Hello,

We sell servo drives for packaging and pick-and-place machines, and have our motors made under contract. For our smallest drive we need a compact AC servo motor with a built-in absolute encoder. We expect to sell 20,000 a year, and it should cost us no more than 70 euros ex works, plugs included.

It must fit the usual 40 mm servo face: a 30 H7 hole at least 3 mm deep with 22 mm clear beyond it, and two M4 screws on a diagonal of a 46 mm circle. Pulleys and couplings expect an 8 h6 shaft, 25 mm long from the mounting face, with a 3 x 3 x 14 key. Motors stand side by side at 45 mm pitch. Only one side is open for cables, and the outlets there may stand out 15 mm. Behind the mounting face we have 70 mm, with nothing free beyond. With plugs, but without cable, it may weigh 450 g.

We need 86 W at 5000 rpm, 0.181 N m continuously at stall and 0.36 N m for short peaks. The shaft must bear 76 N radially at its middle and 39 N axially. No axis needs holding when the power is off.

The drive is of the 230 V class, with a DC link of about 325 V. It gives 1.03 A (peak value) at stall and 2.5 A for peak torque. Position must come as 17 bits a turn over RS-485, from a 5 V supply of 120 mA. Turns must still be counted with the supply off, from the 3.6 V battery in the drive. Two fixed leads end in our circular plugs: shell 13 with nine ways for power, shell 17 with 28 ways for feedback.

Machines are wiped and hosed, so we need IP65, except at the shaft's exit and the plugs. Rooms reach 40 °C. Count on an aluminium mounting plate of 200 x 200 x 6 mm to take the heat.

Please tell us how you would build it.

The designer's answer:

**What the drive and the machine fix**

86 W at 5000 rpm is 86 / 523.6 = 0.164 N m, so the 0.181 N m at stall sizes the winding. The heat must leave through a 40 mm flange. I expect a frame near 100 °C on the customer's plate in a 40 °C room, an estimate still to be tested, and everything inside is chosen for it. It would burn the hand of anyone who wipes the machine, so before release the motors need a vented guard on the machine that only a tool opens. The guard will hold back some air, so the heat test must be passed with it in place. The shaft load, the 45 mm pitch and the 70 mm depth settle the rest.

**Spending 40 mm on iron**

The M4 heads need a relief of 3.75 mm radius around each mounting hole, and it runs the length of the body for the key. That leaves a radius of 23 - 3.75 = 19.25 mm at two corners. A 36 mm stack in a 36.03 mm bore keeps a 1.2 mm wall there; a 38 mm stack would keep under 0.3 mm.

Bare laminations clamped between end castings would save the shell, but would leave 52 sheet edges to seal against a hose. I take an extruded 6063-T6 shell, 23.5 mm long, sawn, bored and coated black. Two M3 x 35 screws on the free diagonal clamp shell, front flange and rear housing. They have 4.5 mm of thread in the flange, 1.5 diameters.

The end castings and cover come to about 68 g in aluminium A380. Zinc would cast as well but add nearly 100 g.

**Twelve teeth and eight poles**

A distributed winding has overlapping end turns, which need more height than the 4.8 mm that the potted front ones take here. One coil to each of twelve teeth, with eight poles, keeps them short.

The stack is 52 x 0.35 = 18.2 mm long. At stall the rotor surface carries 0.181 / (2 x 5.16 cm³) = 17.5 kPa, reasonable without forced cooling. At 5000 rpm the iron sees 333 Hz, hence thin M270-35A sheet.

The rotor carries one NdFeB ring, 19 x 15 x 19 mm, instead of eight segments to place and glue. It is magnetised after gluing, skewed 15°, which is one cogging period (360 / 24). A 0.1 mm aramid wrap holds it and leaves a running gap of (19.8 - 19.2) / 2 = 0.3 mm.

Each coil has 114 turns of 0.19 mm wire, four coils in series to a phase. With an estimated 75 microweber a turn, the line voltage is 456 x 75e-6 x 419 x 1.73 = 25 V peak per 1000 rpm. That is 124 V at full speed, well under the 325 V link. A phase has about 25 m of wire, so 15.3 ohm, and loses 1.5 x 1.03² x 15.3 = 24 W cold in all. Hot, I estimate 35 W and a winding near 136 °C: class F.

**Insulation that a needle can wind through**

Liners of 0.2 mm polyester laminate line the slots. PPS-GF40 end insulators carry the turns over the stack's ends, as PBT wouldn't bear this heat for long. A 1 mm lane stays free down each slot for the winding needle; a folded strip is then pushed into it and parts the phases.

Each coil starts and ends on two pins in the rear insulator. A ring board links them, so no wire crosses another coil. Epoxy cast round both ends carries heat out and locks the wire.

**A shaft that the encoder can trust**

The bearings stand 37.5 mm apart, and 76 N acts 14 mm ahead of the front one. The front bearing carries 76 x 51.5 / 37.5 = 104 N, the rear one 28 N. So the front takes the larger 698 and is the fixed one, bonded and ringed in the flange. A 696 floats behind against a 14 N wave washer.

The C45 shaft sees 76 x 14 / 50.3 = 21 MPa in bending at the front bearing, and 76 x 11 / 43.1 = 19 MPa in the ring groove ahead of it. Both stay low even with a notch factor of three. It is turned, then ground on every seat.

An axial push above 14 N overcomes the washer. The shaft can then shift by the retaining ring's 0.1 mm of play plus the bearing's clearance. The encoder chip bears 0.5 mm of error in its gap, but the tolerances of the parts between disc and chip share it, so that sum is still to be done.

**One rear casting instead of two**

A rear bracket with a separate encoder can would fit in the length. It would also add a casting, a machined joint and a seal. The cost aim decides for one A380 casting: winding room in front, encoder room behind, a bulkhead between, closed by a 2.5 mm cover. At 20,000 a year die casting pays for its tools. It asks for 1° of draft outside and 2.5° in the cores; seats, joint faces, the cable land, windows and screw holes are machined afterwards.

**131,072 counts at 100 °C**

A lamp on one side of the disc and a detector on the other would need parts on both sides, aligned by hand. A reflective chip with its own lamp sits under the board and reads a 22 mm glass disc across 1.5 mm. It needs no grating or shim, which serves the cost.

The disc has 0.2 mm of play on its hub. It is centred while the shaft turns in its own bearings, then glued. An eccentricity of 0.003 mm on the 9 mm track radius is still 0.33 mrad, or 7 counts, so resolution isn't accuracy. A small two-pole magnet on the hub marks the turns; the sensor that would count them on battery power isn't drawn yet.

The board gives off 5 V x 0.12 A = 0.6 W into shut-in air. A boss on the cover presses a thermal pad over its regulator; the pad drops 0.6 x 0.002 / (6 x 37.5e-6) = 5 K.

**Two leads from one side**

A 6.8 mm lead leaving the rear and bending at three diameters would need about 83 mm behind the face. Even bent at one diameter behind a 2.4 mm grommet it would need 72 mm. So both leads leave forward from PBT-GF30 caps on the one open side, at most 12 mm high. Resin in each cap grips the jacket and a crimped ferrule. NBR grommets hold the resin until it cures, and NBR gaskets seal the two windows. Steel sleeves take the screws' preload off the plastic.

The power cores end in a contact block that plugs onto three pins of the winding as the housing closes. The earth core has its own M3 screw on the bulkhead. The cores are insulated with ETFE for 150 °C, because they lie on the winding's resin.

**Building from both ends**

1. Stack, insulate, wind and pot the stator; glue it into the shell.
2. Wire and earth the power lead while the rear housing lies open, then plug the housing on. Two M1.6 screws hold it.
3. Fit the rotor to the front flange, slide both in and tighten the tie screws.
4. Fit encoder base, hub, disc and board, then the feedback lead, thermal pad and cover.

Three screws open the encoder for service. The potted winding can't be repaired.

**Check against the brief**

- Mounting face: met. The 30 h7 pilot stands 2.5 mm into a hole at least 3 mm deep, the 20 mm boss passes the 22 mm beyond, and two 4.5 mm holes lie on the 46 mm circle. Shaft and key: met, 8 h6 x 25 mm and 3 x 3 x 14 mm.
- Depth: met, 59.5 of 70 mm; no axis needs holding, so no brake takes up length. Pitch: met, 40.1 of 45 mm over the label. Outlets: met, 12 of 15 mm.
- Mass: met, 385 of 450 g, estimated with plugs.
- 86 W at 5000 rpm: voltage suffices; temperature to be tested.
- Stall torque: to be tested. I estimate 0.19 N m hot, only 5% in hand.
- Peak torque at 2.5 A: to be tested, because the teeth already run near 1.65 T.
- Shaft loads: met for strength; whether the encoder bears the axial shift above is still to be worked out. Bearing life to be confirmed with the supplier.
- Drive currents: stall and peak to be confirmed with the torque tests. Plugs: met, shell 13 with nine ways and shell 17 with 28.
- 17 bits: met by the disc and the chip. RS-485, 5 V and battery turn count: not shown, as the model lacks the board's circuit. The board may draw the full 120 mA, so the supply has nothing in hand; circuit and draw must be worked out before release.
- IP65: to be tested. The cover gasket narrows to 0.8 mm beside its screws, and NBR at 100 °C is near its limit; if it hardens in the heat test, the seals must be HNBR.
- 70 euros: not costed; quotes for parts, tools and assembly must settle it. The single rear casting, the ring magnet and the self-contained encoder chip serve it.

Weak spots: worst-case fits may take 0.25 of the 0.3 mm running gap; whether the wrap's build and the shaft's bending fit in the rest must be calculated. The regulator may reach 123 °C against its 125 °C grade even without the guard, which will make it hotter. So the board needs a smaller draw, or a regulator and a thermal pad of a higher grade, as the pad too is only good for 125 °C, and the heat test must measure it too. The feedback cap holds only 4 mm of jacket, so its pull needs a test. The power lead leaves 20 mm from the mounting plate and must turn outward at once, with a bend radius of 16 mm at most. That is 2.4 diameters, tighter than the three I would like. The feedback lead is worse off: it leaves its grommet 10 mm behind the power cap and must rise over it, which takes a bend radius of about 7 mm, one diameter. It must be bent once and then tied down, and both leads' bends need a test.

Two needs are missed so far, and the model has neither part:

- Guard over the motors: the customer must say how many motors stand under it and what room it has on the cable side. Behind the covers it has 70 - 59.5 = 10.5 mm. Its openings, its fixing and how hot it gets itself then have to be worked out.
- Tie for the feedback lead: laid flat on the power cap, the lead would have to rise 9.5 mm over a length of 10.4 mm, in an S of (10.4² + 9.5²) / (4 x 9.5) = 5 mm radius. The bend test must first show what radius the lead bears. Then the tie's place, and what it is anchored to, can be worked out.

design.py (build123d, millimetres) builds the pieces and their assembly, and ends with product, the parts list, where each made piece names the folder of its shop programs. Part 1 of 2:

FILE: design.py
"""Compact AC servo motor: 40 mm frame, 86 W, 5000 rpm, 12 slots and 8 poles, with an absolute encoder.

The pieces lie about their z axis, which runs from the shaft end to the encoder; +y is the label side, -x the outlet side.
A station (..._AT) is a distance behind the mounting face."""

from math import asin, cos, pi, radians, sin, sqrt, tan

from build123d import *


# Frame section
AXIS_HEIGHT = 40
FRAME, CORNER_R, EDGE_R = 40, 2, 1
BOLT_CIRCLE, MOUNT_HOLE = 46, 4.5  # two M4 on a 46 mm circle, the standard face of the 40 mm servo frame
RELIEF_R = 3.75  # clears the heads of the mounting screws
MOUNT_ANGLES, TIE_ANGLES = (135, 315), (45, 225)
DRAFT, CORE_DRAFT, CAST_R = 1, 2.5, 0.8
LEAD_IN = 0.3
ROUND_R = BOLT_CIRCLE / 2 - RELIEF_R

# Screws: thread, pitch, tap drill, clearance hole
M1_6, M2, M2_5, M3 = (1.6, 0.35, 1.25, 1.7), (2, 0.4, 1.6, 2.2), (2.5, 0.45, 2.05, 2.7), (3, 0.5, 2.5, 3.4)
TIE_SCREW_L, STATOR_SCREW_L, CAP_SCREW_L, COVER_SCREW_L = 35, 16, 6, 6
BASE_SCREW_L, EARTH_SCREW_L, HUB_SCREW_L, BOARD_SCREW_L = 5, 6, 6, 6
COUNTERSINK_D = 4.4  # ISO 15065, for an ISO 7046 M2
STATOR_SCREWS = [(-10.8, 18), (10.8, 18)]

# Bearings: bore, outside, width, inner ring, outer ring's bore, ball
FRONT_BEARING, REAR_BEARING = (8, 19, 6, 11.5, 15.5, 3.2), (6, 15, 5, 8.9, 12.1, 2.5)  # 698 ZZ and 696 ZZ
FRONT_BEARING_AT, REAR_BEARING_AT = -1.5, 36.5
JOURNAL_GRIP, SEAT_PLAY, SPIGOT_PLAY = 0.002, 0.01, 0.03  # j5 journals; the rear bearing floats in an H7 seat
BOND_PLAY = 0.02  # the front bearing is bonded against its shoulder, so that no end float reaches the encoder
BORE_RING_D, BORE_RING_T, SHAFT_RING_D, SHAFT_RING_T, RING_PLAY = 20, 1, 7.6, 0.8, 0.1  # DIN 472 19 and DIN 471 8
WASHER_OD, WASHER_ID, WASHER_T, WASHER_GAP, WASHER_SQUEEZE, SHIM_T = 14.8, 12.2, 0.15, 0.7, 0.3, 0.2

# Front flange
FLANGE_T, EAR_T = 7.5, 5
PILOT_D, PILOT_H = 30, 2.5  # 30 h7, the standard pilot of the 40 mm servo frame
BOSS_D, BOSS_H = 20, 4
BOSS_BORE = 15  # room to fit the shaft's retaining ring; this version has no lip seal
FRONT_SPIGOT_D, FRONT_SPIGOT_H, SPIGOT_ID = 35.5, 1.5, 34
FRONT_HUB_D, FRONT_HUB_END, FRONT_POCKET_FLOOR, FRONT_POCKET_D = 23, 6.5, 2.5, 33.4

# Stator shell
SHELL_L = 23.5
GLUE_GAP = 0.03
GROOVE_ANGLE, GROOVE_W, GROOVE_R = 45, 2.2, 18.8  # it takes the laminations' tabs, and so clocks the stator
STATOR_TAP_DEPTH, STATOR_DRILL_DEPTH = 4.8, 6
HOUSING_AT = FLANGE_T + SHELL_L

# Stator. The stack is built to its height within 0.2, a sheet more or less, and ends 1 short of the rear spigot
SLOTS, LAMINATIONS, LAMINATION_T = 12, 52, 0.35
STATOR_D, STATOR_BORE, STACK_AT, TAB_W, TAB_R = 36, 19.8, 10.5, 2, 18.6
TOOTH_W, TOOTH_NECK, SLOT_FLOOR, SLOT_MOUTH, TIP_R, SLOT_CORNER_R, FLOOR_BEND_R, TIP_CORNER_R = 2.5, 10.75, 16, 1.2, 10.45, 0.4, 12, 0.2
PEG_D, PEG_L, PEG_HOLE, PEG_R, PEG_ANGLES = 1, 1.4, 1.1, 16.1, (0, 150, 210)
SLOT_PITCH = 360 / SLOTS
STACK_L = LAMINATIONS * LAMINATION_T
STACK_END = STACK_AT + STACK_L

# Insulation; heights run outward from the stack's face. The liners stand out of the stack and lap the insulators' flanks up to a shoulder
LINER_T, LINER_LIP, LINER_LAP, SHOULDER_H = 0.2, 1.05, 1.5, 1.6
INSULATOR_D, GUARD_D, BRIDGE_T, BRIDGE_R, FRONT_GUARD_H, REAR_GUARD_H, MOULD_DRAFT = 33.6, 33.3, 2.1, 0.4, 3.8, 4.6, 0.5
INNER_GUARD_R, INNER_GUARD_W, INNER_GUARD_H, PIN_BOSS_R = 10.05, 3.8, 3.2, 9.45
SEPARATOR_T, SEPARATOR_OUT, WEDGE_AT, WEDGE_W = 0.4, 3, 10.76, 1.8
POTTING_BORE, POTTING_COVER, POTTING_HUB, POTTING_HUB_H, POTTING_SKIN = 20.6, 0.45, (17.6, 22.6), 6.6, 0.2

# Coils, needle-wound through a lane that stays free down each slot; the wire is 0.228 over its enamel, and fills 64% of a coil's room
COIL_FROM, COIL_TO, NEEDLE_LANE, TURNS, WIRE_D = 10.9, 15.75, 1, 114, 0.19
PIN_D, PIN_R, PIN_PITCH, PIN_FOOT, PIN_L, WRAP_H = 0.4, 10.15, 1.8, 1.9, 4.1, 0.8  # the pins are moulded into the rear insulator

# Connection board: it links the coil pins. The phases start on these teeth and take every third one
RING_OD, RING_ID, RING_T, RING_KEY_R, RING_KEY_D, RING_NOTCH_D, PIN_HOLE = 32, 18.2, 0.8, 16.2, 0.8, 1.4, 0.6
PHASE_TEETH = {"U": 5, "V": 4, "W": 3}
LEAD_R, LEAD_PIN_D, LEAD_PIN_L, LEAD_PIN_TAIL, LEAD_HOLE = 13.3, 1, 6.2, 0.5, 1.2
LEAD_ANGLES = {phase: (tooth - 1.5) * SLOT_PITCH for phase, tooth in PHASE_TEETH.items()}
RING_AT = STACK_END + REAR_GUARD_H

# Contact block: the power cores end in it, and it plugs onto the board's three lead pins as the rear housing closes
BLOCK_W, BLOCK_T, BLOCK_H, BLOCK_FLOOR, TOWER_D, BLOCK_SCREW_ANGLE = 4.8, 2, 5.4, 1, 3.8, 22
BLOCK_PEG_ANGLE, BLOCK_PEG_D, BLOCK_PEG_L, BLOCK_PEG_DEPTH = 90, 1.6, 1.5, 1.8  # its hole is blind, so that the encoder's room stays shut
CONTACT_D, CONTACT_L, CONTACT_BARB, CONTACT_GRIP, FLAG_D, FLAG_AT, FLAG_L = 2, 4, 0.04, 0.02, 1.3, 2.7, 1.7
FLAG_TURNS = {"U": 100, "V": 128, "W": 128}

# Shaft and key
SHAFT_D, SHAFT_OUT = 8, 25  # 8 h6 x 25, the standard shaft of the 40 mm servo frame
KEY_W, KEY_L, KEY_DEPTH, KEY_FROM_TIP = 3, 14, 1.8, 1.5  # DIN 6885 A 3 x 3 x 14
COLLAR_D, CORE_BORE, CORE_GRIP, NECK_D, STUB_D, SHAFT_END = 10.5, 9.5, 0.02, 8.2, 5.49, 45.2
CENTRE_DEPTH, SHAFT_TAP_DEPTH, SHAFT_DRILL_DEPTH = 2.3, 5.5, 7

# Rotor: one ring, magnetised once it is glued, with eight poles that are skewed 15 degrees against cogging
MAGNET_D, MAGNET_BORE, MAGNET_L, MAGNET_PLAY, WRAP_T = 19, 15, 19, 0.1, 0.1
CORE_RIM_D, CORE_RIM_T = 17.5, 1
CORE_D, CORE_L = MAGNET_BORE - MAGNET_PLAY, MAGNET_L + 2 * CORE_RIM_T
MAGNET_AT = STACK_AT + (STACK_L - MAGNET_L) / 2
CORE_AT = MAGNET_AT - CORE_RIM_T

# Rear housing, from its joint face
HOUSING_L, TIE_SEAT, PAD_END, LAND_W = 26, 7, 12, 21
REAR_SPIGOT_H, WINDING_ROOM_D, REAR_HUB_D, REAR_HUB_END = 1.3, 34.2, 18.6, 5
BULKHEAD, ENCODER_FLOOR, BASE_SEAT, BASE_SEAT_D, BASE_PILOT_D, ENCODER_ROOM_D = 10, 13, 13.5, 25, 12, 33.4
COVER_SCREW_R, COVER_ANGLES, COVER_BOSS_R, BOSS_BLEND_R, COVER_TAP_DEPTH, COVER_DRILL_DEPTH = 16.2, (0, 135, 225), 2.4, 1.7, 4.2, 5.2
BASE_SCREW_R, BASE_ANGLES = 11.3, (120, 310)
EARTH_R, EARTH_ANGLE, EARTH_PAD_W, EARTH_PAD_H, EARTH_PAD_DRAFT, EARTH_PAD_BLEND, EARTH_SEAT, EARTH_SEAT_SIZE = 13.1, 270, 6.5, 2.2, 10, 0.5, 8.1, (10, 6)
LUG_D, LUG_T, LUG_L, LUG_BARREL_D, LUG_TURN, LOCK_WASHER = 5.5, 0.5, 7, 2, -15, (6, 3.2, 0.5)
WINDOW_W, WINDOW_L, WINDOW_DEPTH = 3.5, 8.5, 4.6
CAP_TAP_DEPTH, CAP_DRILL_DEPTH = 3.1, 3.7  # blind, as they lie outside the caps' gaskets
REAR_SEAT_END = REAR_BEARING_AT + REAR_BEARING[2] + WASHER_GAP + SHIM_T - HOUSING_AT
COVER_AT = HOUSING_AT + HOUSING_L
BASE_AT = HOUSING_AT + BASE_SEAT
BULKHEAD_AT = HOUSING_AT + BULKHEAD

# Encoder cover
COVER_T, COVER_EDGE_R = 2.5, 1.3
GASKET_T, GASKET_RECESS, GASKET_OD, GASKET_ID, RECESS_D, RECESS_DRAFT, COVER_LAND_R = 1, 0.8, 35.3, 32.8, 35.5, 5, 1.5

# Reflective encoder: its chip carries the lamp, and reads with the gap and its own place each 0.5 off
HUB_AT, HUB_D, HUB_BORE, HUB_WEB, HUB_FLANGE_D, HUB_FLANGE_T, HUB_HEAD_D = 42, 9, 5.5, 1.2, 13, 1, 5
DISC_AT, DISC_D, DISC_BORE, DISC_T, TRACK_R, DISC_GAP = 48, 22, 10, 1, 9, 1.5
DISC_PLAY = 0.2  # room to centre the track on the running shaft, and for the hub to grow inside the glass
TURN_MAGNET_D, TURN_MAGNET_T, SENSOR_W, SENSOR_H = 8, 1, 5, 0.9
BASE_D, BASE_T, BASE_BORE, BASE_SPIGOT_H = 25.4, 1.5, 10, 1.5
POST_R, POST_ANGLES, POST_D, POST_HOLE, POST_DEPTH = 13.4, (90, 270), 4, 1.7, 5.7
REST_R, REST_ANGLES, REST_D, REST_PEG_D, REST_PEG_HOLE = 12.6, (28, 332, 180), 2.2, 1.2, 1.3
BOARD_D, BOARD_T, BOARD_NOTCH_D = 31.2, 1, 6.1
SOCKET_MOUTH, SOCKET_SIZE, PLUG_SIZE, PLUG_DEPTH, PLUG_BACK_H, PLUG_PITCH, PLUG_GRIP = 5, (4.25, 8.4, 3.9), (5.5, 7, 2.4), 3, 3, 1, 0.04  # Samtec Micro Mate, 6 ways
BOARD_AT = DISC_AT + DISC_T + DISC_GAP + SENSOR_H

# Thermal pad: a boss of the cover presses it over the board's regulator and onto the copper round it, and takes the board's heat
HEAT_PAD_SIZE, HEAT_PAD_PLACE, HEAT_PAD_SQUEEZE, HEAT_BOSS_DRAFT = (7.5, 5, 2.5), (0.5, 8), 0.5, 3
REGULATOR_PLACE, REGULATOR_SIZE, CAPACITOR_PLACE, CAPACITOR_SIZE = (-0.7, 6.9), (1.6, 2.9, 1.2), (2.7, 6.9), (1.25, 2, 1.2)  # SOT-23-5 and 0805
HEAT_BOSS_H = COVER_AT + GASKET_RECESS - (BOARD_AT + BOARD_T + HEAT_PAD_SIZE[2] - HEAT_PAD_SQUEEZE)

# Outlet caps, about the line of their screws: x runs rearward, z away from the motor
CAP_W, CAP_SIDE, CAP_LEDGE, CAP_SCREW_Y, CAP_RELIEF, CAP_ROOF_W, CAP_ROOF_R = 20, 4, 3.5, 7.7, 2.3, 10, 3
CAP_WALL, CAP_DRAFT, CORING_Y, NOSE_GAP, SPACER_D, SPACER_PLAY = 1.2, 1, 5.9, 0.2, 2.8, 0.05
CABLE_D, CABLE_HEIGHT, SNOUT_R, SNOUT_L = 6.8, 5.9, 5.2, 2.4
TUNNEL_R, MOUTH_R, MOUTH_L, THROAT_W, THROAT_L = 4.1, 4.5, 1, 2.7, 7
GROMMET_SQUEEZE, GROMMET_BORE, LIP_L, LIP_SQUEEZE, FERRULE_D, FERRULE_L = 0.1, 7.6, 0.8, 0.15, 7.3, 1.5
PAD_W, PAD_R, PAD_T, PAD_SQUEEZE, PAD_PLAY, SLEEVE_T, SLEEVE_L = 10.8, 1, 1, 0.25, 0.1, 0.8, 3  # gaskets and grommets are 50 Shore A
POWER = dict(at=34.5, front=12.5, rear=3, height=12, overhangs=True)
FEEDBACK = dict(at=54.7, front=4.4, rear=2.3, height=11.3, overhangs=False)
# The cores leave the jacket, bend, and pass the window side by side, so far behind its middle
POWER_CORES = dict(count=4, d=1.2, pitch=1.3, bend=5.8, behind=0.35)
FEEDBACK_CORES = dict(count=6, d=0.6, pitch=0.7, bend=1.8, behind=0.6)

# Labels
LABEL_T, RATING_SIZE, RATING_AT, RATING_X, BARCODE_SIZE, BARCODE_AT = 0.1, (20, 28), 20, 3.5, (25, 10.5), 51.4
STRIP_SIZE = (12.5, 1)

# Circular plugs: thread, grip, ways, pins fitted; and where their cables enter (x, y, heading)
POWER_PLUG, FEEDBACK_PLUG = (19, 24, 9, 4), (23.8, 28, 28, 6)
POWER_PLUG_AT, FEEDBACK_PLUG_AT = (62, -20, -45), (66, 9, -20)

LOW = (Align.CENTER, Align.CENTER, Align.MIN)


def polar(r, angle):
    return r * cos(radians(angle)), r * sin(radians(angle))


def circle_of(r, angles):
    return [polar(r, a) for a in angles]


def lean(height, draft=DRAFT):
    return height * tan(radians(draft))


MOUNT_HOLES, TIE_HOLES = circle_of(BOLT_CIRCLE / 2, MOUNT_ANGLES), circle_of(BOLT_CIRCLE / 2, TIE_ANGLES)
COVER_SCREWS, BASE_SCREWS = circle_of(COVER_SCREW_R, COVER_ANGLES), circle_of(BASE_SCREW_R, BASE_ANGLES)
POSTS, RESTS = circle_of(POST_R, POST_ANGLES), circle_of(REST_R, REST_ANGLES)
EARTH_SCREW, BLOCK_SCREW, BLOCK_PEG = polar(EARTH_R, EARTH_ANGLE), polar(LEAD_R, BLOCK_SCREW_ANGLE), polar(LEAD_R, BLOCK_PEG_ANGLE)


def turned(profile):
    """The solid that a profile of (radius, z) or (radius, z, corner radius) sweeps about z."""
    with BuildPart() as part:
        with BuildSketch(Plane.XZ):
            add(outline(profile))
        revolve(axis=Axis.Z)
    return part.part


def outline(corners):
    """A polygon of (x, y) or (x, y, corner radius)."""
    area = sum(a[0] * b[1] - b[0] * a[1] for a, b in zip(corners, [*corners[1:], corners[0]]))
    with BuildSketch() as sketch:
        Polygon(*[c[:2] for c in corners[::1 if area > 0 else -1]], align=None)
        for x, y, radius in (c for c in corners if len(c) == 3):
            fillet(sketch.vertices().sort_by_distance((x, y, 0))[0], radius)
    return sketch.sketch


def prism(section, start, end, angle):
    """A section drawn from z = start to end, narrowing by this draft."""
    with BuildPart() as part:
        with BuildSketch(Plane.XY.offset(start)):
            add(section)
        extrude(amount=end - start)
        draft([f for f in part.faces() if f.bounding_box().size.Z > 0.01], Plane((0, 0, start), z_dir=(0, 0, 1 if end > start else -1)), angle)
    return part.part


def point_length(d):
    """The point of a 140 degree drill."""
    return lean(d / 2, 20)


def tapped(screw, tap_depth, drill_depth):
    """A blind tapped hole from z = 0 downward."""
    major, core = screw[0] / 2, screw[2] / 2
    return turned([(0, 0), (major, 0), (major, -tap_depth), (core, -tap_depth), (core, -drill_depth), (0, -drill_depth - point_length(screw[2]))])


def frame_section(relieved, inset=0):
    """The square of the frame, relieved at the corners named."""
    half, wall = FRAME / 2 - inset, polar(BOLT_CIRCLE / 2, 45)[0] - RELIEF_R - inset
    corners = []
    for angle in (45, 135, 225, 315):
        shape = [(half, wall, EDGE_R - inset), (wall, wall, RELIEF_R + inset), (wall, half, EDGE_R - inset)] if angle in relieved else [(half, half, CORNER_R - inset)]
        corners += [(*tuple(Vector(x, y).rotate(Axis.Z, angle - 45))[:2], r) for x, y, r in shape]
    return outline(corners)


def round_section(inset=0, edge=EDGE_R):
    """The round encoder housing with its outlet pad, which the corner reliefs run into."""
    r, half = ROUND_R - inset, FRAME / 2 - inset
    x, y = polar(BOLT_CIRCLE / 2, MOUNT_ANGLES[0])
    top, (tx, ty) = y - RELIEF_R - inset, polar(r, MOUNT_ANGLES[0])
    with BuildSketch() as sketch:
        with BuildLine():
            ThreePointArc((tx, -ty), (r, 0), (tx, ty))
            RadiusArc((tx, ty), (x, top), RELIEF_R + inset)
            Polyline((x, top), (-half, top), (-half, -top), (x, -top))
            RadiusArc((x, -top), (tx, -ty), RELIEF_R + inset)
        make_face()
        fillet(sketch.vertices().group_by(Axis.X)[0], edge - inset)
    return sketch.sketch


def drafted(section, start, end):
    """A length of a casting whose sides lean in from z = 0; section takes the inset."""
    return prism(section(lean(start)), start, end, DRAFT)


def flange_body(stock=0):
    with BuildPart() as body:
        add(drafted(lambda inset: frame_section((), inset), -stock, EAR_T))
        add(drafted(lambda inset: frame_section(MOUNT_ANGLES, inset), EAR_T, FLANGE_T + stock))
    return body.part


def flange_pocket():
    """The cored ring that takes the front end turns."""
    top, hub, wall = FLANGE_T + FRONT_SPIGOT_H + 1, FRONT_HUB_D / 2, FRONT_POCKET_D / 2
    slant = lean(top - FRONT_POCKET_FLOOR, CORE_DRAFT)
    return turned([(hub, top), (hub + slant, FRONT_POCKET_FLOOR, CAST_R), (wall - slant, FRONT_POCKET_FLOOR, CAST_R), (wall, top)])


def make_front_flange():
    c, seat, spigot, top = LEAD_IN, (FRONT_BEARING[1] + BOND_PLAY) / 2, (FRONT_SPIGOT_D - SPIGOT_PLAY) / 2, FLANGE_T + FRONT_SPIGOT_H
    groove = FRONT_BEARING_AT + FRONT_BEARING[2]
    with BuildPart() as part:
        add(flange_body())
        # boss and pilot
        add(turned([(0, -BOSS_H), (BOSS_D / 2 - c, -BOSS_H), (BOSS_D / 2, c - BOSS_H), (BOSS_D / 2, -PILOT_H), (PILOT_D / 2 - c, -PILOT_H), (PILOT_D / 2, c - PILOT_H), (PILOT_D / 2, 0), (0, 0)]))
        # spigot for the shell
        add(turned([(0, FLANGE_T), (spigot, FLANGE_T), (spigot, top - c), (spigot - c, top), (0, top)]))
        add(flange_pocket(), mode=Mode.SUBTRACT)
        # the boss's bore, bearing seat, hub face and the spigot's bore
        add(turned([(0, -BOSS_H), (BOSS_BORE / 2 + c, -BOSS_H), (BOSS_BORE / 2, c - BOSS_H), (BOSS_BORE / 2, FRONT_BEARING_AT), (seat, FRONT_BEARING_AT),
                    (seat, FRONT_HUB_END - c), (seat + c, FRONT_HUB_END), (SPIGOT_ID / 2, FRONT_HUB_END), (SPIGOT_ID / 2, top), (0, top)]), mode=Mode.SUBTRACT)
        with Locations((0, 0, groove)):
            Cylinder(BORE_RING_D / 2, BORE_RING_T + RING_PLAY, align=LOW, mode=Mode.SUBTRACT)
        with Locations(*MOUNT_HOLES):
            Hole(MOUNT_HOLE / 2)
        with Locations(*TIE_HOLES):
            Hole(M3[0] / 2)
    return part.part


def radial_bar(reach, width):
    """The section of the shell's groove, or of a tab that runs in it."""
    with BuildSketch() as sketch:
        with PolarLocations(reach / 2, 1, GROOVE_ANGLE):
            RectangleRounded(reach, width, LEAD_IN)
    return sketch.sketch


def make_stator_shell():
    c, front, bore, shoulder = LEAD_IN, FRONT_SPIGOT_D / 2, (STATOR_D + GLUE_GAP) / 2, STACK_AT - FLANGE_T
    with BuildPart() as part:
        extrude(frame_section(MOUNT_ANGLES), SHELL_L)
        # stepped bore: the stack stops on the shoulder
        add(turned([(0, 0), (front + c, 0), (front, c), (front, shoulder), (bore, shoulder), (bore, SHELL_L - c), (bore + c, SHELL_L), (0, SHELL_L)]), mode=Mode.SUBTRACT)
        extrude(radial_bar(GROOVE_R, GROOVE_W), SHELL_L, mode=Mode.SUBTRACT)
        with Locations(*TIE_HOLES):
            Hole(M3[3] / 2)
        screw_hole = tapped(M1_6, STATOR_TAP_DEPTH, STATOR_DRILL_DEPTH)
        with Locations(*[(x, y, SHELL_L) for x, y in STATOR_SCREWS]):
            add(screw_hole, mode=Mode.SUBTRACT)
    return part.part


def housing_body(stock=0):
    with BuildPart() as body:
        add(drafted(lambda inset: frame_section(MOUNT_ANGLES, inset), -stock, TIE_SEAT))
        add(drafted(lambda inset: frame_section(MOUNT_ANGLES + TIE_ANGLES, inset), TIE_SEAT, PAD_END))
        add(drafted(round_section, PAD_END, HOUSING_L + stock))
        # land under the caps
        height = FRAME / 2 + (stock + lean(HOUSING_L) if stock else 0)
        with BuildSketch(Plane.XZ):
            add(outline([(-height, -stock), (-FRAME / 2 - stock, HOUSING_L + stock), (-STATOR_D / 2, HOUSING_L + stock), (-STATOR_D / 2, -stock)]))
        land = extrude(amount=LAND_W / 2, both=True, mode=Mode.PRIVATE)
        add(land & drafted(lambda inset: outline([(x, y * (LAND_W / 2 - inset)) for x, y in ((0, 1), (-FRAME, 1), (-FRAME, -1), (0, -1))]), -stock, HOUSING_L + stock))
    return body.part


def winding_room():
    """The cored ring that takes the rear end turns, the contact block and the cores, with a pad for the earth screw."""
    mouth, hub, wall = -REAR_SPIGOT_H - 1, REAR_HUB_D / 2, WINDING_ROOM_D / 2
    foot = EARTH_PAD_W / 2 + lean(EARTH_PAD_H, EARTH_PAD_DRAFT)
    with BuildPart() as room:
        add(turned([(hub - lean(REAR_HUB_END - mouth, CORE_DRAFT), mouth), (wall, mouth), (wall - lean(BULKHEAD - mouth, CORE_DRAFT), BULKHEAD, CAST_R), (hub + lean(BULKHEAD - REAR_HUB_END, CORE_DRAFT), BULKHEAD, CAST_R)]))
        pad = prism(outline([(0, -foot), (FRAME, -foot), (FRAME, foot), (0, foot)]), BULKHEAD, BULKHEAD - EARTH_PAD_H, EARTH_PAD_DRAFT)
        add(pad, rotation=(0, 0, EARTH_ANGLE), mode=Mode.SUBTRACT)
        fillet([edge for edge in room.edges() if (edge.center() - Vector(*EARTH_SCREW, BULKHEAD)).length < EARTH_PAD_W], EARTH_PAD_BLEND)
    return room.part


def encoder_room():
    """The cored room for the encoder, with three bosses for the cover."""
    with BuildPart() as room:
        with BuildSketch(mode=Mode.PRIVATE) as mouth:
            Circle(ENCODER_ROOM_D / 2)
            with Locations(*COVER_SCREWS):
                Circle(COVER_BOSS_R, mode=Mode.SUBTRACT)
            fillet([v for v in mouth.vertices() if any(abs((Vector(v) - Vector(p)).length - COVER_BOSS_R) < 1e-4 for p in COVER_SCREWS)], BOSS_BLEND_R)
        add(prism(mouth.sketch, HOUSING_L + 1, ENCODER_FLOOR, CORE_DRAFT))
        fillet(room.edges().group_by(Axis.Z)[0], CAST_R)
    return room.part


def window_x(cap):
    return cap["rear"] - CAP_WALL - WINDOW_W / 2


def outlet_face(cap):
    """The plane that a cap stands on, in the motor's coordinates."""
    return Plane((-FRAME / 2, 0, cap["at"]), x_dir=(0, 0, 1), z_dir=(-1, 0, 0))


def make_rear_housing():
    c, seat, spigot, pilot = LEAD_IN, (REAR_BEARING[1] + SEAT_PLAY) / 2, (STATOR_D + GLUE_GAP - SPIGOT_PLAY) / 2, BASE_PILOT_D / 2
    peg_hole = turned([(0, 0), (M1_6[3] / 2, 0), (M1_6[3] / 2, BLOCK_PEG_DEPTH), (0, BLOCK_PEG_DEPTH + point_length(M1_6[3]))])
    with BuildPart() as part:
        add(housing_body())
        # spigot for the shell
        add(turned([(0, 0), (0, -REAR_SPIGOT_H), (spigot - c, -REAR_SPIGOT_H), (spigot, c - REAR_SPIGOT_H), (spigot, 0)]))
        add(winding_room(), mode=Mode.SUBTRACT)
        add(encoder_room(), mode=Mode.SUBTRACT)
        # seat of the encoder base
        with Locations((0, 0, ENCODER_FLOOR)):
            Cylinder(BASE_SEAT_D / 2, BASE_SEAT - ENCODER_FLOOR, align=LOW)
        # hub face, bearing seat and the base's pilot
        add(turned([(0, -REAR_SPIGOT_H), (PILOT_D / 2, -REAR_SPIGOT_H), (PILOT_D / 2, REAR_HUB_END), (seat + c, REAR_HUB_END), (seat, REAR_HUB_END + c),
                    (seat, REAR_SEAT_END), (pilot, REAR_SEAT_END), (pilot, BASE_SEAT - c), (pilot + c, BASE_SEAT), (0, BASE_SEAT)]), mode=Mode.SUBTRACT)
        with Locations(*TIE_HOLES):
            Hole(M3[3] / 2)
        with Locations(*STATOR_SCREWS):
            Hole(M1_6[3] / 2)
        with Locations(*[(x, y, BULKHEAD - 1) for x, y in (*BASE_SCREWS, BLOCK_SCREW)]):
            Cylinder(M2[0] / 2, BASE_SEAT - BULKHEAD + 1, align=LOW, mode=Mode.SUBTRACT)
        with Locations((*BLOCK_PEG, BULKHEAD)):
            add(peg_hole, mode=Mode.SUBTRACT)
        # bright seat and thread of the earth terminal
        with BuildSketch(Plane.XY.offset(EARTH_SEAT)):
            with PolarLocations(EARTH_R, 1, EARTH_ANGLE):
                SlotOverall(*EARTH_SEAT_SIZE, rotation=90)
        extrude(amount=-EARTH_PAD_H, mode=Mode.SUBTRACT)
        with Locations((*EARTH_SCREW, EARTH_SEAT)):
            Cylinder(M3[0] / 2, BASE_SEAT - EARTH_SEAT, align=LOW, mode=Mode.SUBTRACT)
        screw_hole, cap_hole = tapped(M2, COVER_TAP_DEPTH, COVER_DRILL_DEPTH), tapped(M2, CAP_TAP_DEPTH, CAP_DRILL_DEPTH)
        with Locations(*[(x, y, HOUSING_L) for x, y in COVER_SCREWS]):
            add(screw_hole, mode=Mode.SUBTRACT)
        # cable windows and the caps' screw holes
        for cap in (POWER, FEEDBACK):
            face = Pos(0, 0, -HOUSING_AT) * outlet_face(cap).location
            with BuildSketch(face):
                with Locations((window_x(cap), 0)):
                    SlotOverall(WINDOW_L, WINDOW_W, rotation=90)
            extrude(amount=-WINDOW_DEPTH, mode=Mode.SUBTRACT)
            with Locations(face * Pos(0, CAP_SCREW_Y), face * Pos(0, -CAP_SCREW_Y)):
                add(cap_hole, mode=Mode.SUBTRACT)
    return part.part


def inside_lands(diameter, land_r):
    """A circle less the three lands on which the cover's screws clamp metal to metal."""
    with BuildSketch() as sketch:
        Circle(diameter / 2)
        with Locations(*[Rot(0, 0, angle) * Pos(COVER_SCREW_R + land_r, 0) for angle in COVER_ANGLES]):
            SlotCenterToCenter(2 * land_r, 2 * land_r, mode=Mode.SUBTRACT)
    return sketch.sketch


def cover_body(stock=0):
    with BuildPart() as body:
        add(drafted(lambda inset: round_section(inset + lean(HOUSING_L), CORNER_R), -stock, COVER_T))
        fillet(body.edges().group_by(Axis.Z)[-1], COVER_EDGE_R)
        # recess for the gasket
        add(prism(inside_lands(RECESS_D, COVER_LAND_R), 0, GASKET_RECESS, RECESS_DRAFT), mode=Mode.SUBTRACT)
        # boss for the thermal pad
        with BuildSketch(mode=Mode.PRIVATE) as foot:
            with Locations(HEAT_PAD_PLACE):
                RectangleRounded(*(side + 2 * lean(HEAT_BOSS_H, HEAT_BOSS_DRAFT) for side in HEAT_PAD_SIZE[:2]), CAST_R)
        add(prism(foot.sketch, GASKET_RECESS, GASKET_RECESS - HEAT_BOSS_H, HEAT_BOSS_DRAFT))
        fillet(body.edges(Select.LAST).group_by(Axis.Z)[-1], CAST_R)
    return body.part


def make_encoder_cover():
    with BuildPart() as part:
        add(cover_body())
        with Locations(*[(x, y, COVER_T) for x, y in COVER_SCREWS]):
            CounterSinkHole(M2[3] / 2, COUNTERSINK_D / 2, counter_sink_angle=90)
    return part.part


def make_cover_gasket():
    """A bead that passes inside each screw, on the housing's bosses."""
    outside, inside, r = GASKET_OD / 2, GASKET_ID / 2, 0.4 * GASKET_T
    with BuildPart() as part:
        with BuildSketch():
            with Locations(*COVER_SCREWS):
                Circle(COVER_BOSS_R)
            Circle(outside - r - 0.1, mode=Mode.INTERSECT)
        extrude(amount=GASKET_T)
        add(turned([(inside, 0, r), (outside, 0, r), (outside, GASKET_T, r), (inside, GASKET_T, r)]))
        extrude(inside_lands(FRAME - 2, COVER_LAND_R + 0.1), GASKET_T, mode=Mode.INTERSECT)
    return part.part


def beside_tooth(along, across):
    """A point of the slot that lies on +x, from its place along and across the tooth at +y."""
    return tuple(Vector(along, -across).rotate(Axis.Z, SLOT_PITCH / 2))[:2]


def mirrored(half):
    return [*half, *[(c[0], -c[1], *c[2:]) for c in half[::-1] if c[1]]]


def slot_walls(inset=0):
    """Half a slot, from the tooth's neck to the middle of its round floor."""
    side, floor = TOOTH_W / 2 + inset, SLOT_FLOOR - inset
    arc = radians(SLOT_PITCH / 2) - asin(side / floor)
    return [beside_tooth(TOOTH_NECK, side), (*beside_tooth(sqrt(floor ** 2 - side ** 2), side), SLOT_CORNER_R - inset), (floor / cos(arc), 0, FLOOR_BEND_R - inset)]


def slot_corners():
    neck, *rest = slot_walls()
    return mirrored([(STATOR_BORE / 2 - 1, SLOT_MOUTH / 2), (TIP_R, SLOT_MOUTH / 2, TIP_CORNER_R), neck, *rest])


def make_lamination():
    slot = outline(slot_corners())
    with BuildPart() as part:
        with BuildSketch():
            Circle(STATOR_D / 2)
            add(radial_bar(TAB_R, TAB_W))
            Circle(STATOR_BORE / 2, mode=Mode.SUBTRACT)
            with PolarLocations(0, SLOTS, SLOT_PITCH / 2):
                add(slot, mode=Mode.SUBTRACT)
            with Locations(*circle_of(PEG_R, PEG_ANGLES)):
                Circle(PEG_HOLE / 2, mode=Mode.SUBTRACT)
        extrude(amount=LAMINATION_T)
    return part.part


def make_slot_liner():
    """It lines floor and sides, its lips cover the backs of the tooth tips, and it stands out of the stack at both ends."""
    neck = Vector(slot_walls()[0])
    along = (Vector(TIP_R, SLOT_MOUTH / 2) - neck).normalized()
    off_tip, off_side = along.rotate(Axis.Z, 90), Vector(polar(1, SLOT_PITCH / 2 - 90))
    lip, crease = neck + along * LINER_LIP, neck + (off_tip + off_side) * LINER_T / (1 + off_tip.dot(off_side))
    lip_outside, lip_inside, crease = (tuple(p)[:2] for p in (lip, lip + off_tip * LINER_T, crease))
    with BuildPart() as part:
        with BuildSketch():
            add(outline([*mirrored([lip_outside, *slot_walls()]), *mirrored([lip_inside, crease, *slot_walls(LINER_T)[1:]])[::-1]]))
        extrude(amount=STACK_L + 2 * LINER_LAP)
    return part.part


def separator_section(reach):
    return outline(mirrored([(WEDGE_AT, WEDGE_W / 2), (WEDGE_AT + LINER_T, WEDGE_W / 2), (WEDGE_AT + LINER_T, SEPARATOR_T / 2), (reach, SEPARATOR_T / 2)]))


def make_phase_separator():
    """Folded to a T and pushed down the needle's lane: its stem parts the slot's two phases, and its bar shuts the mouth over the liner's lips."""
    with BuildPart() as part:
        extrude(separator_section(COIL_TO - 0.05), STACK_L + 2 * SEPARATOR_OUT)
    return part.part


def tooth_cap(inner):
    """What an insulator has over one tooth, from the shoulder up: the bridge that the turns lie on, and the inner guard."""
    with BuildPart() as cap:
        for start, end, half, top in ((COIL_FROM, SLOT_FLOOR, TOOTH_W / 2 + LINER_T, BRIDGE_T), (inner, COIL_FROM, INNER_GUARD_W / 2, INNER_GUARD_H)):
            with BuildSketch(Plane.YZ.offset(start)):
                add(outline([(-half, SHOULDER_H), (half, SHOULDER_H), (half, top, BRIDGE_R), (-half, top, BRIDGE_R)]))
            extrude(amount=end - start)
    return cap.part


def insulator(guard_height, inner):
    """An end insulator. Up to its shoulder it carries the stack's slots on, so that the liners lie on its flanks; the shoulder holds them endwise."""
    slot, cap = outline(slot_corners()), tooth_cap(inner)
    with BuildPart() as part:
        with BuildSketch():
            Circle(INSULATOR_D / 2)
            Circle(SLOT_FLOOR - 1, mode=Mode.SUBTRACT)
            with PolarLocations(0, SLOTS, SLOT_PITCH / 2):
                add(slot, mode=Mode.SUBTRACT)
            with PolarLocations(INNER_GUARD_R, SLOTS):
                Rectangle(SLOT_FLOOR - 0.5 - INNER_GUARD_R, TOOTH_W, align=(Align.MIN, Align.CENTER))
        extrude(amount=SHOULDER_H)
        # outer guard
        add(turned([(COIL_TO, SHOULDER_H), (INSULATOR_D / 2, SHOULDER_H), (GUARD_D / 2, guard_height), (COIL_TO, guard_height)]))
        with PolarLocations(0, SLOTS):
            add(cap)
        with Locations(*[(x, y, -PEG_L) for x, y in circle_of(PEG_R, PEG_ANGLES)]):
            Cylinder(PEG_D / 2, PEG_L, align=LOW)
    return part.part


def make_front_insulator():
    return insulator(FRONT_GUARD_H, INNER_GUARD_R)


# Each tooth has a pin for the start of its coil and one for the end
COIL_PINS = [tuple(Vector(PIN_R, side * PIN_PITCH / 2).rotate(Axis.Z, k * SLOT_PITCH))[:2] for k in range(SLOTS) for side in (-1, 1)]
LEAD_PINS = {phase: polar(LEAD_R, angle) for phase, angle in LEAD_ANGLES.items()}


def make_rear_insulator():
    with BuildPart() as part:
        add(insulator(REAR_GUARD_H, PIN_BOSS_R))
        with Locations(*[(x, y, PIN_FOOT) for x, y in COIL_PINS]):
            Cylinder(PIN_D / 2, INNER_GUARD_H, align=LOW, mode=Mode.SUBTRACT)
        # a peg that lets the connection board on one way only
        with Locations((RING_KEY_R, 0, REAR_GUARD_H)):
            Cylinder(RING_KEY_D / 2, RING_T, align=LOW)
    return part.part


def pin(d, length):
    return turned([(0, 0), (d / 2, 0), (d / 2, length - d / 2), (d / 4, length), (0, length)])


def make_coil_pin():
    return pin(PIN_D, PIN_L)


def make_lead_pin():
    return pin(LEAD_PIN_D, LEAD_PIN_L)


def coil_build(along):
    """How thick the winding lies on its tooth at this radius, up to the needle's lane."""
    return lean(along, SLOT_PITCH / 2) - NEEDLE_LANE / 2 / cos(radians(SLOT_PITCH / 2)) - TOOTH_W / 2 - LINER_T


def coil_room():
    """The room that the turns fill, with the tooth inside them."""
    build = coil_build(SLOT_FLOOR)
    with BuildPart() as room:
        with BuildSketch(Plane.YZ.offset(SLOT_FLOOR)):
            RectangleRounded(TOOTH_W + 2 * (LINER_T + build), STACK_L + 2 * (BRIDGE_T + build), BRIDGE_R + build)
        extrude(amount=COIL_FROM - SLOT_FLOOR, taper=SLOT_PITCH / 2)
    return room.part


def coil_ends():
    """The wire's two ends, each wrapped round its pin, about the stack's rear face."""
    with BuildPart() as ends:
        with Locations(*[(x, y, INNER_GUARD_H) for x, y in COIL_PINS[:2]]):
            Cylinder(PIN_D / 2 + WIRE_D, WRAP_H, align=LOW)
            with Locations((0, 0, WIRE_D)):
                Box(LEAD_R - PIN_R, WIRE_D, WIRE_D, align=(Align.MIN, Align.CENTER, Align.CENTER))
    return ends.part


def make_coil():
    """The turns as one body"""
    with BuildPart() as part:
        add(coil_room())
        Cylinder(COIL_TO, 2 * STACK_L, rotation=(0, 0, 180), mode=Mode.INTERSECT)
        with BuildSketch(Plane.YZ):
            RectangleRounded(TOOTH_W + 2 * LINER_T, STACK_L + 2 * BRIDGE_T, BRIDGE_R)
        extrude(amount=SLOT_FLOOR, mode=Mode.SUBTRACT)
        add(Pos(0, 0, STACK_L / 2) * coil_ends())
        with Locations(*COIL_PINS[:2]):
            Hole(PIN_D / 2)
    return part.part


def potting(profile, inner):
    """Resin that is cast under vacuum round the end turns of one side. What runs on under the shoulder and down the slots isn't drawn"""
    coil, cap, separator = Pos(0, 0, -STACK_L / 2) * coil_room(), tooth_cap(inner), extrude(separator_section(SLOT_FLOOR), SEPARATOR_OUT, dir=(0, 0, 1))
    with BuildPart() as part:
        add(turned(profile))
        for shape, start in ((coil, 0), (cap, 0), (separator, SLOT_PITCH / 2)):
            with PolarLocations(0, SLOTS, start):
                add(shape, mode=Mode.SUBTRACT)
    return part.part


def make_front_potting():
    bore, rim = POTTING_BORE / 2, COIL_TO + POTTING_COVER
    cover = lambda r: BRIDGE_T + coil_build(r) + POTTING_COVER
    body = potting([(bore, SHOULDER_H), (COIL_TO, SHOULDER_H), (COIL_TO, cover(COIL_TO)), (COIL_FROM, cover(COIL_FROM)), (bore, cover(COIL_FROM))], INNER_GUARD_R)
    with BuildPart() as part:
        add(body)
        add(turned([(COIL_TO, FRONT_GUARD_H), (rim, FRONT_GUARD_H), (rim, cover(COIL_TO)), (COIL_TO, cover(COIL_TO))]))
    return part.part


def ring_outline():
    with BuildSketch() as sketch:
        Circle(RING_OD / 2)
        Circle(RING_ID / 2, mode=Mode.SUBTRACT)
        with Locations((RING_KEY_R, 0)):
            Circle(RING_NOTCH_D / 2, mode=Mode.SUBTRACT)
    return sketch.sketch


def make_rear_potting():
    """It also takes in the connection board and its solder joints; only the three lead pins stand out."""
    (bore, hub), rim, top = (d / 2 for d in POTTING_HUB), GUARD_D / 2, REAR_GUARD_H + RING_T + POTTING_SKIN
    body = potting([(bore, SHOULDER_H), (COIL_TO, SHOULDER_H), (COIL_TO, REAR_GUARD_H), (rim, REAR_GUARD_H), (rim, REAR_GUARD_H + LEAD_IN), (RING_OD / 2, top),
                    (hub + LEAD_IN, top), (hub, POTTING_HUB_H), (bore, POTTING_HUB_H)], PIN_BOSS_R)
    ends, board, coil_pin = coil_ends(), ring(RING_OD, RING_ID, RING_T), make_coil_pin()
    with BuildPart() as part:
        add(body)
        with PolarLocations(0, SLOTS):
            add(ends, mode=Mode.SUBTRACT)
        with Locations(*[(x, y, PIN_FOOT) for x, y in COIL_PINS]):
            add(coil_pin, mode=Mode.SUBTRACT)
        with Locations((0, 0, REAR_GUARD_H)):
            add(board, mode=Mode.SUBTRACT)
        with Locations(*[(x, y, REAR_GUARD_H - LEAD_PIN_TAIL) for x, y in LEAD_PINS.values()]):
            Cylinder(LEAD_PIN_D / 2, LEAD_PIN_L, align=LOW, mode=Mode.SUBTRACT)
        with Locations((RING_KEY_R, 0, REAR_GUARD_H)):
            Cylinder(RING_NOTCH_D / 2, RING_T, align=LOW, mode=Mode.SUBTRACT)
    return part.part


def make_connection_board():
    with BuildPart() as part:
        extrude(ring_outline(), RING_T)
        with Locations(*COIL_PINS):
            Hole(PIN_HOLE / 2)
        with Locations(*LEAD_PINS.values()):
            Hole(LEAD_HOLE / 2)
    return part.part


def contact_place(phase):
    """A contact's place in the block, whose back lies at z = 0; its flag points to +x."""
    return Pos(*LEAD_PINS[phase]) * Rot(0, 0, LEAD_ANGLES[phase] + FLAG_TURNS[phase])


def make_contact_block():
    """A tower for each phase, slotted for its core, on a plate that a screw and a peg hold to the bulkhead."""
    first, last, height = BLOCK_SCREW_ANGLE, max(LEAD_ANGLES.values()), BLOCK_H - BLOCK_T
    with BuildPart() as part:
        with BuildSketch():
            with BuildLine(mode=Mode.PRIVATE) as arc:
                CenterArc((0, 0), LEAD_R, first, last - first)
            SlotArc(arc.edge(), BLOCK_W)
        extrude(amount=-BLOCK_T)
        with Locations(*[contact_place(phase) for phase in LEAD_PINS]):
            with Locations((0, 0, -BLOCK_H)):
                Cone(TOWER_D / 2, TOWER_D / 2 + lean(height), height, align=LOW)
                Cylinder(CONTACT_D / 2, BLOCK_H - BLOCK_FLOOR, align=LOW, mode=Mode.SUBTRACT)
                Cone(CONTACT_D / 2 + LEAD_IN, CONTACT_D / 2, LEAD_IN, align=LOW, mode=Mode.SUBTRACT)
            add(prism(outline([(x, y * (FLAG_D / 2 + lean(height))) for x, y in ((0, -1), (TOWER_D, -1), (TOWER_D, 1), (0, 1))]), -BLOCK_H, -BLOCK_T, DRAFT), mode=Mode.SUBTRACT)
        with Locations(BLOCK_PEG):
            add(pin(BLOCK_PEG_D, BLOCK_PEG_L))
        with Locations(BLOCK_SCREW):
            Hole(M2[3] / 2)
    return part.part


def make_socket_contact():
    """A spring socket with a funnel and a crimp flag; its barbs and fingers are drawn as plain rounds"""
    r, bore, mouth = (CONTACT_D + CONTACT_BARB) / 2, (LEAD_PIN_D - CONTACT_GRIP) / 2, -BLOCK_FLOOR - CONTACT_L
    with BuildPart() as part:
        add(turned([(bore, -BLOCK_FLOOR), (bore, mouth + 0.6), (r - 0.1, mouth), (r, mouth), (r, -BLOCK_FLOOR)]))
        with BuildSketch(Plane.YZ.offset(bore + 0.1)):
            with Locations((0, -FLAG_AT)):
                Circle(FLAG_D / 2)
        extrude(amount=FLAG_L - bore - 0.1)
    return part.part


KEY_AT = -SHAFT_OUT + KEY_FROM_TIP + KEY_L / 2
COLLAR_AT = FRONT_BEARING_AT + FRONT_BEARING[2]
GROOVE_AT = FRONT_BEARING_AT - SHAFT_RING_T - RING_PLAY


def make_shaft():
    c, end, front, rear, core = LEAD_IN, SHAFT_D / 2, (FRONT_BEARING[0] + JOURNAL_GRIP) / 2, (REAR_BEARING[0] + JOURNAL_GRIP) / 2, (CORE_BORE + CORE_GRIP) / 2
    core_end, journal_end, centre = CORE_AT + CORE_L, REAR_BEARING_AT + REAR_BEARING[2], lean(CENTRE_DEPTH, 30)
    with BuildPart() as part:
        add(turned([(0, CENTRE_DEPTH - SHAFT_OUT), (centre, -SHAFT_OUT), (end - c, -SHAFT_OUT), (end, c - SHAFT_OUT),
                    (end, GROOVE_AT), (SHAFT_RING_D / 2, GROOVE_AT), (SHAFT_RING_D / 2, FRONT_BEARING_AT), (front, FRONT_BEARING_AT),
                    (front, COLLAR_AT), (COLLAR_D / 2, COLLAR_AT), (COLLAR_D / 2, CORE_AT), (core, CORE_AT), (core, core_end - c), (core - c, core_end),
                    (NECK_D / 2, core_end), (NECK_D / 2, REAR_BEARING_AT), (rear, REAR_BEARING_AT), (rear, journal_end),
                    (STUB_D / 2, journal_end), (STUB_D / 2, SHAFT_END - c), (STUB_D / 2 - c, SHAFT_END), (centre, SHAFT_END), (0, SHAFT_END - CENTRE_DEPTH)]))
        with BuildSketch(Plane.XZ.offset(-end)):
            with Locations((0, KEY_AT)):
                SlotOverall(KEY_L, KEY_W, rotation=90)
        extrude(amount=KEY_DEPTH, mode=Mode.SUBTRACT)
        screw_hole = tapped(M2_5, SHAFT_TAP_DEPTH, SHAFT_DRILL_DEPTH)
        with Locations((0, 0, SHAFT_END)):
            add(screw_hole, mode=Mode.SUBTRACT)
    return part.part


def make_key():
    with BuildPart() as part:
        with BuildSketch(Plane.XZ):
            SlotOverall(KEY_L, KEY_W, rotation=90)
        extrude(amount=-KEY_W)
        chamfer(part.edges().group_by(Axis.Y)[-1], 0.2)
    return part.part


def make_rotor_core():
    """The magnet's back iron. It butts on the rim. Both ends are drilled to balance the rotor."""
    c, bore, r = LEAD_IN, CORE_BORE / 2, CORE_D / 2
    with BuildPart() as part:
        add(turned([(bore + c, 0), (CORE_RIM_D / 2, 0), (CORE_RIM_D / 2, CORE_RIM_T), (r, CORE_RIM_T), (r, CORE_L - c), (r - c, CORE_L), (bore, CORE_L), (bore, c)]))
    return part.part


def ring(outside, bore, height):
    with BuildPart() as part:
        Cylinder(outside / 2, height, align=LOW)
        Hole(bore / 2)
    return part.part


def make_magnet():
    return ring(MAGNET_D, MAGNET_BORE, MAGNET_L)


def make_magnet_wrap():
    return ring(MAGNET_D + 2 * WRAP_T, MAGNET_D, MAGNET_L)


def ball_track(bearing, play=0):
    bore, outside, width, _, _, ball = bearing
    with BuildPart() as track:
        with Locations((0, 0, width / 2)):
            Torus((bore + outside) / 4, ball / 2 + play)
    return track.part


def make_inner_ring(bearing):
    bore, _, width, outside, _, _ = bearing
    with BuildPart() as part:
        add(ring(outside, bore, width))
        chamfer(part.edges().filter_by(GeomType.CIRCLE).group_by(SortBy.RADIUS)[0], LEAD_IN)
        add(ball_track(bearing, SEAT_PLAY), mode=Mode.SUBTRACT)
    return part.part

def make_outer_ring(bearing):
    """With its shields, which lie back from the faces, and its row of balls as one ring"""
    _, outside, width, inner, bore, _ = bearing
    c, r, s, i = LEAD_IN, outside / 2, bore / 2, inner / 2 + 0.2
    with BuildPart() as part:
        add(turned([(s, 0), (r - c, 0), (r, c), (r, width - c), (r - c, width), (s, width)]))
        add(ball_track(bearing))
        with Locations((0, 0, 0.2), (0, 0, width - 0.5)):
            add(ring(2 * s, 2 * i, 0.3))
    return part.part


def make_bore_ring():
    with BuildPart() as part:
        with BuildSketch():
            Circle(BORE_RING_D / 2)
            with Locations((0.45, 0)):
                Circle(BORE_RING_D / 2 - 1.75, mode=Mode.SUBTRACT)
            with PolarLocations(8, 2, -28, 112):
                Circle(1.7)
            with Locations((BORE_RING_D / 2, 0)):
                Rectangle(BORE_RING_D / 2, 5.6, mode=Mode.SUBTRACT)
            with PolarLocations(8.1, 2, -30, 120):
                Circle(0.7, mode=Mode.SUBTRACT)
        extrude(amount=BORE_RING_T)
    return part.part


def make_shaft_ring():
    with BuildPart() as part:
        with BuildSketch():
            with Locations((-0.3, 0)):
                Circle(SHAFT_RING_D / 2 + 1.2)
            with PolarLocations(5.4, 2, -20, 80):
                Circle(1.4)
            Circle(SHAFT_RING_D / 2, mode=Mode.SUBTRACT)
            with Locations((SHAFT_RING_D / 2, 0)):
                Rectangle(SHAFT_RING_D, 1.2, mode=Mode.SUBTRACT)
            with PolarLocations(5.5, 2, -20, 80):
                Circle(0.6, mode=Mode.SUBTRACT)
        extrude(amount=SHAFT_RING_T)
    return part.part


def make_wave_washer():
    """Four crests, drawn at their free height, which is more than the gap they sit in."""
    rise, reach = WASHER_GAP + WASHER_SQUEEZE - WASHER_T, WASHER_OD / 2 + 0.1
    wave = [(x, rise / 2 * (1 + cos(pi * x / 3.4))) for x in (reach * k / 10 for k in range(-10, 11))]
    with BuildPart() as part:
        with BuildSketch(Plane.XZ):
            with BuildLine():
                under, over = Spline(*wave), Spline(*[(x, z + WASHER_T) for x, z in wave])
                Line(under @ 0, over @ 0)
                Line(under @ 1, over @ 1)
            make_face()
        extrude(amount=reach, both=True)
        with Locations((0, 0, -1)):
            add(ring(WASHER_OD, WASHER_ID, 3), mode=Mode.INTERSECT)
    return part.part


def make_bearing_shim():
    return ring(WASHER_OD, BASE_PILOT_D, SHIM_T)


def make_encoder_hub():
    c, bore, seat, disc = LEAD_IN, HUB_BORE / 2, SHAFT_END - HUB_AT, DISC_AT - HUB_AT
    top, neck, well = disc + DISC_T, (DISC_BORE - DISC_PLAY) / 2, (TURN_MAGNET_D + 2 * GLUE_GAP) / 2
    with BuildPart() as part:
        add(turned([(bore + c, 0), (HUB_D / 2 - c, 0), (HUB_D / 2, c), (HUB_D / 2, disc - HUB_FLANGE_T), (HUB_FLANGE_D / 2, disc - HUB_FLANGE_T), (HUB_FLANGE_D / 2, disc),
                    (neck, disc), (neck, top - c), (neck - c, top), (well, top), (well, top - TURN_MAGNET_T), (HUB_HEAD_D / 2, top - TURN_MAGNET_T),
                    (HUB_HEAD_D / 2, seat + HUB_WEB), (M2_5[3] / 2, seat + HUB_WEB), (M2_5[3] / 2, seat), (bore, seat), (bore, c)]))
    return part.part


def make_code_disc():
    return ring(DISC_D, DISC_BORE, DISC_T)


def make_turn_magnet():
    return ring(TURN_MAGNET_D, HUB_HEAD_D, TURN_MAGNET_T)


def make_encoder_base():
    height, pilot = BOARD_AT - BASE_AT, (BASE_PILOT_D - SPIGOT_PLAY) / 2
    with BuildPart() as part:
        with BuildSketch():
            Circle(BASE_D / 2)
            with Locations(*POSTS):
                Circle(POST_D / 2 + 0.15)
            with Locations(*RESTS):
                Circle(REST_D / 2 + 0.3)
            with Locations(*BASE_SCREWS):
                Circle(M2[0] + 0.2)
        extrude(amount=BASE_T)
        add(turned([(0, 0), (0, -BASE_SPIGOT_H), (pilot - LEAD_IN, -BASE_SPIGOT_H), (pilot, LEAD_IN - BASE_SPIGOT_H), (pilot, 0)]))
        # posts and rests under the board
        for places, d in ((POSTS, POST_D), (RESTS, REST_D)):
            with Locations(*[(x, y, BASE_T) for x, y in places]):
                Cone(d / 2 + lean(height - BASE_T, MOULD_DRAFT), d / 2, height - BASE_T, align=LOW)
        with Locations(*[(x, y, height) for x, y in RESTS[:2]]):
            Cylinder(REST_PEG_D / 2, BOARD_T, align=LOW)
        with Locations(*[(x, y, height - POST_DEPTH) for x, y in POSTS]):
            Cone(POST_HOLE / 2 - lean(POST_DEPTH, MOULD_DRAFT), POST_HOLE / 2, POST_DEPTH, align=LOW, mode=Mode.SUBTRACT)
        add(turned([(0, -BASE_SPIGOT_H), (BASE_BORE / 2, -BASE_SPIGOT_H), (BASE_BORE / 2 + lean(BASE_SPIGOT_H + BASE_T), BASE_T), (0, BASE_T)]), mode=Mode.SUBTRACT)
        with Locations(*BASE_SCREWS):
            Hole(M2[3] / 2)
    return part.part


def board_outline():
    with BuildSketch() as sketch:
        Circle(BOARD_D / 2)
        with Locations(*COVER_SCREWS):
            Circle(BOARD_NOTCH_D / 2, mode=Mode.SUBTRACT)
    return sketch.sketch


def make_encoder_board():
    with BuildPart() as part:
        extrude(board_outline(), BOARD_T)
        for places, d in ((POSTS, M2[3]), (RESTS[:2], REST_PEG_HOLE)):
            with Locations(*places):
                Hole(d / 2)
    return part.part


def block(length, width, height):
    with BuildPart() as part:
        Box(length, width, height, align=LOW)
    return part.part


def make_optical_sensor():
    return block(SENSOR_W, SENSOR_W, SENSOR_H)


def make_thermal_pad():
    """Drawn at its free height, with the hollows that the regulator and its capacitor press into it."""
    with BuildPart() as part:
        Box(*HEAT_PAD_SIZE, align=LOW)
        for place, size in ((REGULATOR_PLACE, REGULATOR_SIZE), (CAPACITOR_PLACE, CAPACITOR_SIZE)):
            with Locations(Vector(place) - Vector(HEAT_PAD_PLACE)):
                Box(*size, align=LOW, mode=Mode.SUBTRACT)
    return part.part


def make_board_socket():
    """Its mouth lies at x = 0."""
    with BuildPart() as part:
        Box(*SOCKET_SIZE, align=(Align.MIN, Align.CENTER, Align.MIN))
        with Locations((0, 0, SOCKET_SIZE[2] / 2)):
            Box(2 * PLUG_DEPTH, PLUG_SIZE[1] - PLUG_GRIP, PLUG_SIZE[2], mode=Mode.SUBTRACT)
    return part.part


def make_board_plug():
    with BuildPart() as part:
        with Locations((PLUG_DEPTH, 0, 0)):
            Box(*PLUG_SIZE, align=(Align.MAX, Align.CENTER, Align.CENTER))
        with Locations((PLUG_DEPTH - PLUG_SIZE[0], 0, 0)):
            Box(PLUG_SIZE[0] - PLUG_DEPTH, PLUG_SIZE[1], PLUG_BACK_H, align=(Align.MIN, Align.CENTER, Align.CENTER))
    return part.part


def make_earth_lug():
    """A ring terminal; its barrel points to +y."""
    with BuildPart() as part:
        with BuildSketch():
            Circle(LUG_D / 2)
            Rectangle(LUG_BARREL_D + 0.2, LUG_L, align=(Align.CENTER, Align.MIN))
            Circle(LOCK_WASHER[1] / 2, mode=Mode.SUBTRACT)
        extrude(amount=LUG_T)
        with BuildSketch(Plane.XZ.offset(-LUG_L)):
            with Locations((0, LUG_BARREL_D / 2 + 0.1)):
                Circle(LUG_BARREL_D / 2)
        extrude(amount=LUG_L / 2)
    return part.part


def make_lock_washer():
    """Drawn as pressed flat"""
    outside, bore, height = LOCK_WASHER
    with BuildPart() as part:
        add(ring(outside, bore, height))
        with PolarLocations(outside / 2, 9):
            Box(1.4, 0.5, height, align=LOW, mode=Mode.SUBTRACT)
    return part.part


def tapered(x0, x1, y0, y1, z0, z1, radius=0):
    """A block with the caps' draft that narrows from z0 toward z1."""
    corners = [(x, y, radius) if radius else (x, y) for x, y in ((x0, y0), (x1, y0), (x1, y1), (x0, y1))]
    return prism(outline(corners), z0, z1, CAP_DRAFT)


def about_cable(profile):
    """The solid that a profile of (radius, x) sweeps about the lead."""
    return Pos(0, 0, CABLE_HEIGHT) * Rot(0, 90, 0) * turned(profile)


def pad_front(cap):
    return window_x(cap) - WINDOW_W / 2 - CAP_WALL - PAD_PLAY


def cap_body(cap):
    """A cap before it is hollowed."""
    front, rear, height, half = -cap["front"], cap["rear"], cap["height"], CAP_W / 2
    with BuildPart() as body:
        with BuildSketch(Plane.YZ.offset(front)):
            add(outline(mirrored([(0, half), (CAP_SIDE, half), (height, CAP_ROOF_W / 2, CAP_ROOF_R)])), rotation=90)
        extrude(amount=rear - front)
        add(tapered(front, rear, -half, half, 0, height + 1), mode=Mode.INTERSECT)
        # ledges for the screw heads
        inner = CAP_SCREW_Y - CAP_RELIEF - lean(height + 1 - CAP_LEDGE, CAP_DRAFT)
        for y0, y1 in ((inner, CAP_W), (-CAP_W, -inner)):
            add(tapered(inner - CAP_SCREW_Y, CAP_W, y0, y1, height + 1, CAP_LEDGE, CAP_RELIEF), mode=Mode.SUBTRACT)
    return body.part


def cap_tunnel(cap, beyond=0):
    """What the slide forms in a cap: the grommet's seat, and the closed tunnel behind it."""
    front, back = -cap["front"], cap["rear"] - CAP_WALL
    return about_cable([(0, front - beyond), (MOUTH_R, front - beyond), (MOUTH_R, front + MOUTH_L), (TUNNEL_R, front + MOUTH_L),
                        (TUNNEL_R - lean(back - front - MOUTH_L, MOULD_DRAFT), back), (0, back)])


def cap_throat(cap, start):
    """The way from the tunnel down to the window."""
    with BuildSketch() as section:
        with Locations((window_x(cap), 0)):
            SlotOverall(THROAT_L, THROAT_W, rotation=90)
    return prism(section.sketch, start, CABLE_HEIGHT, CAP_DRAFT)
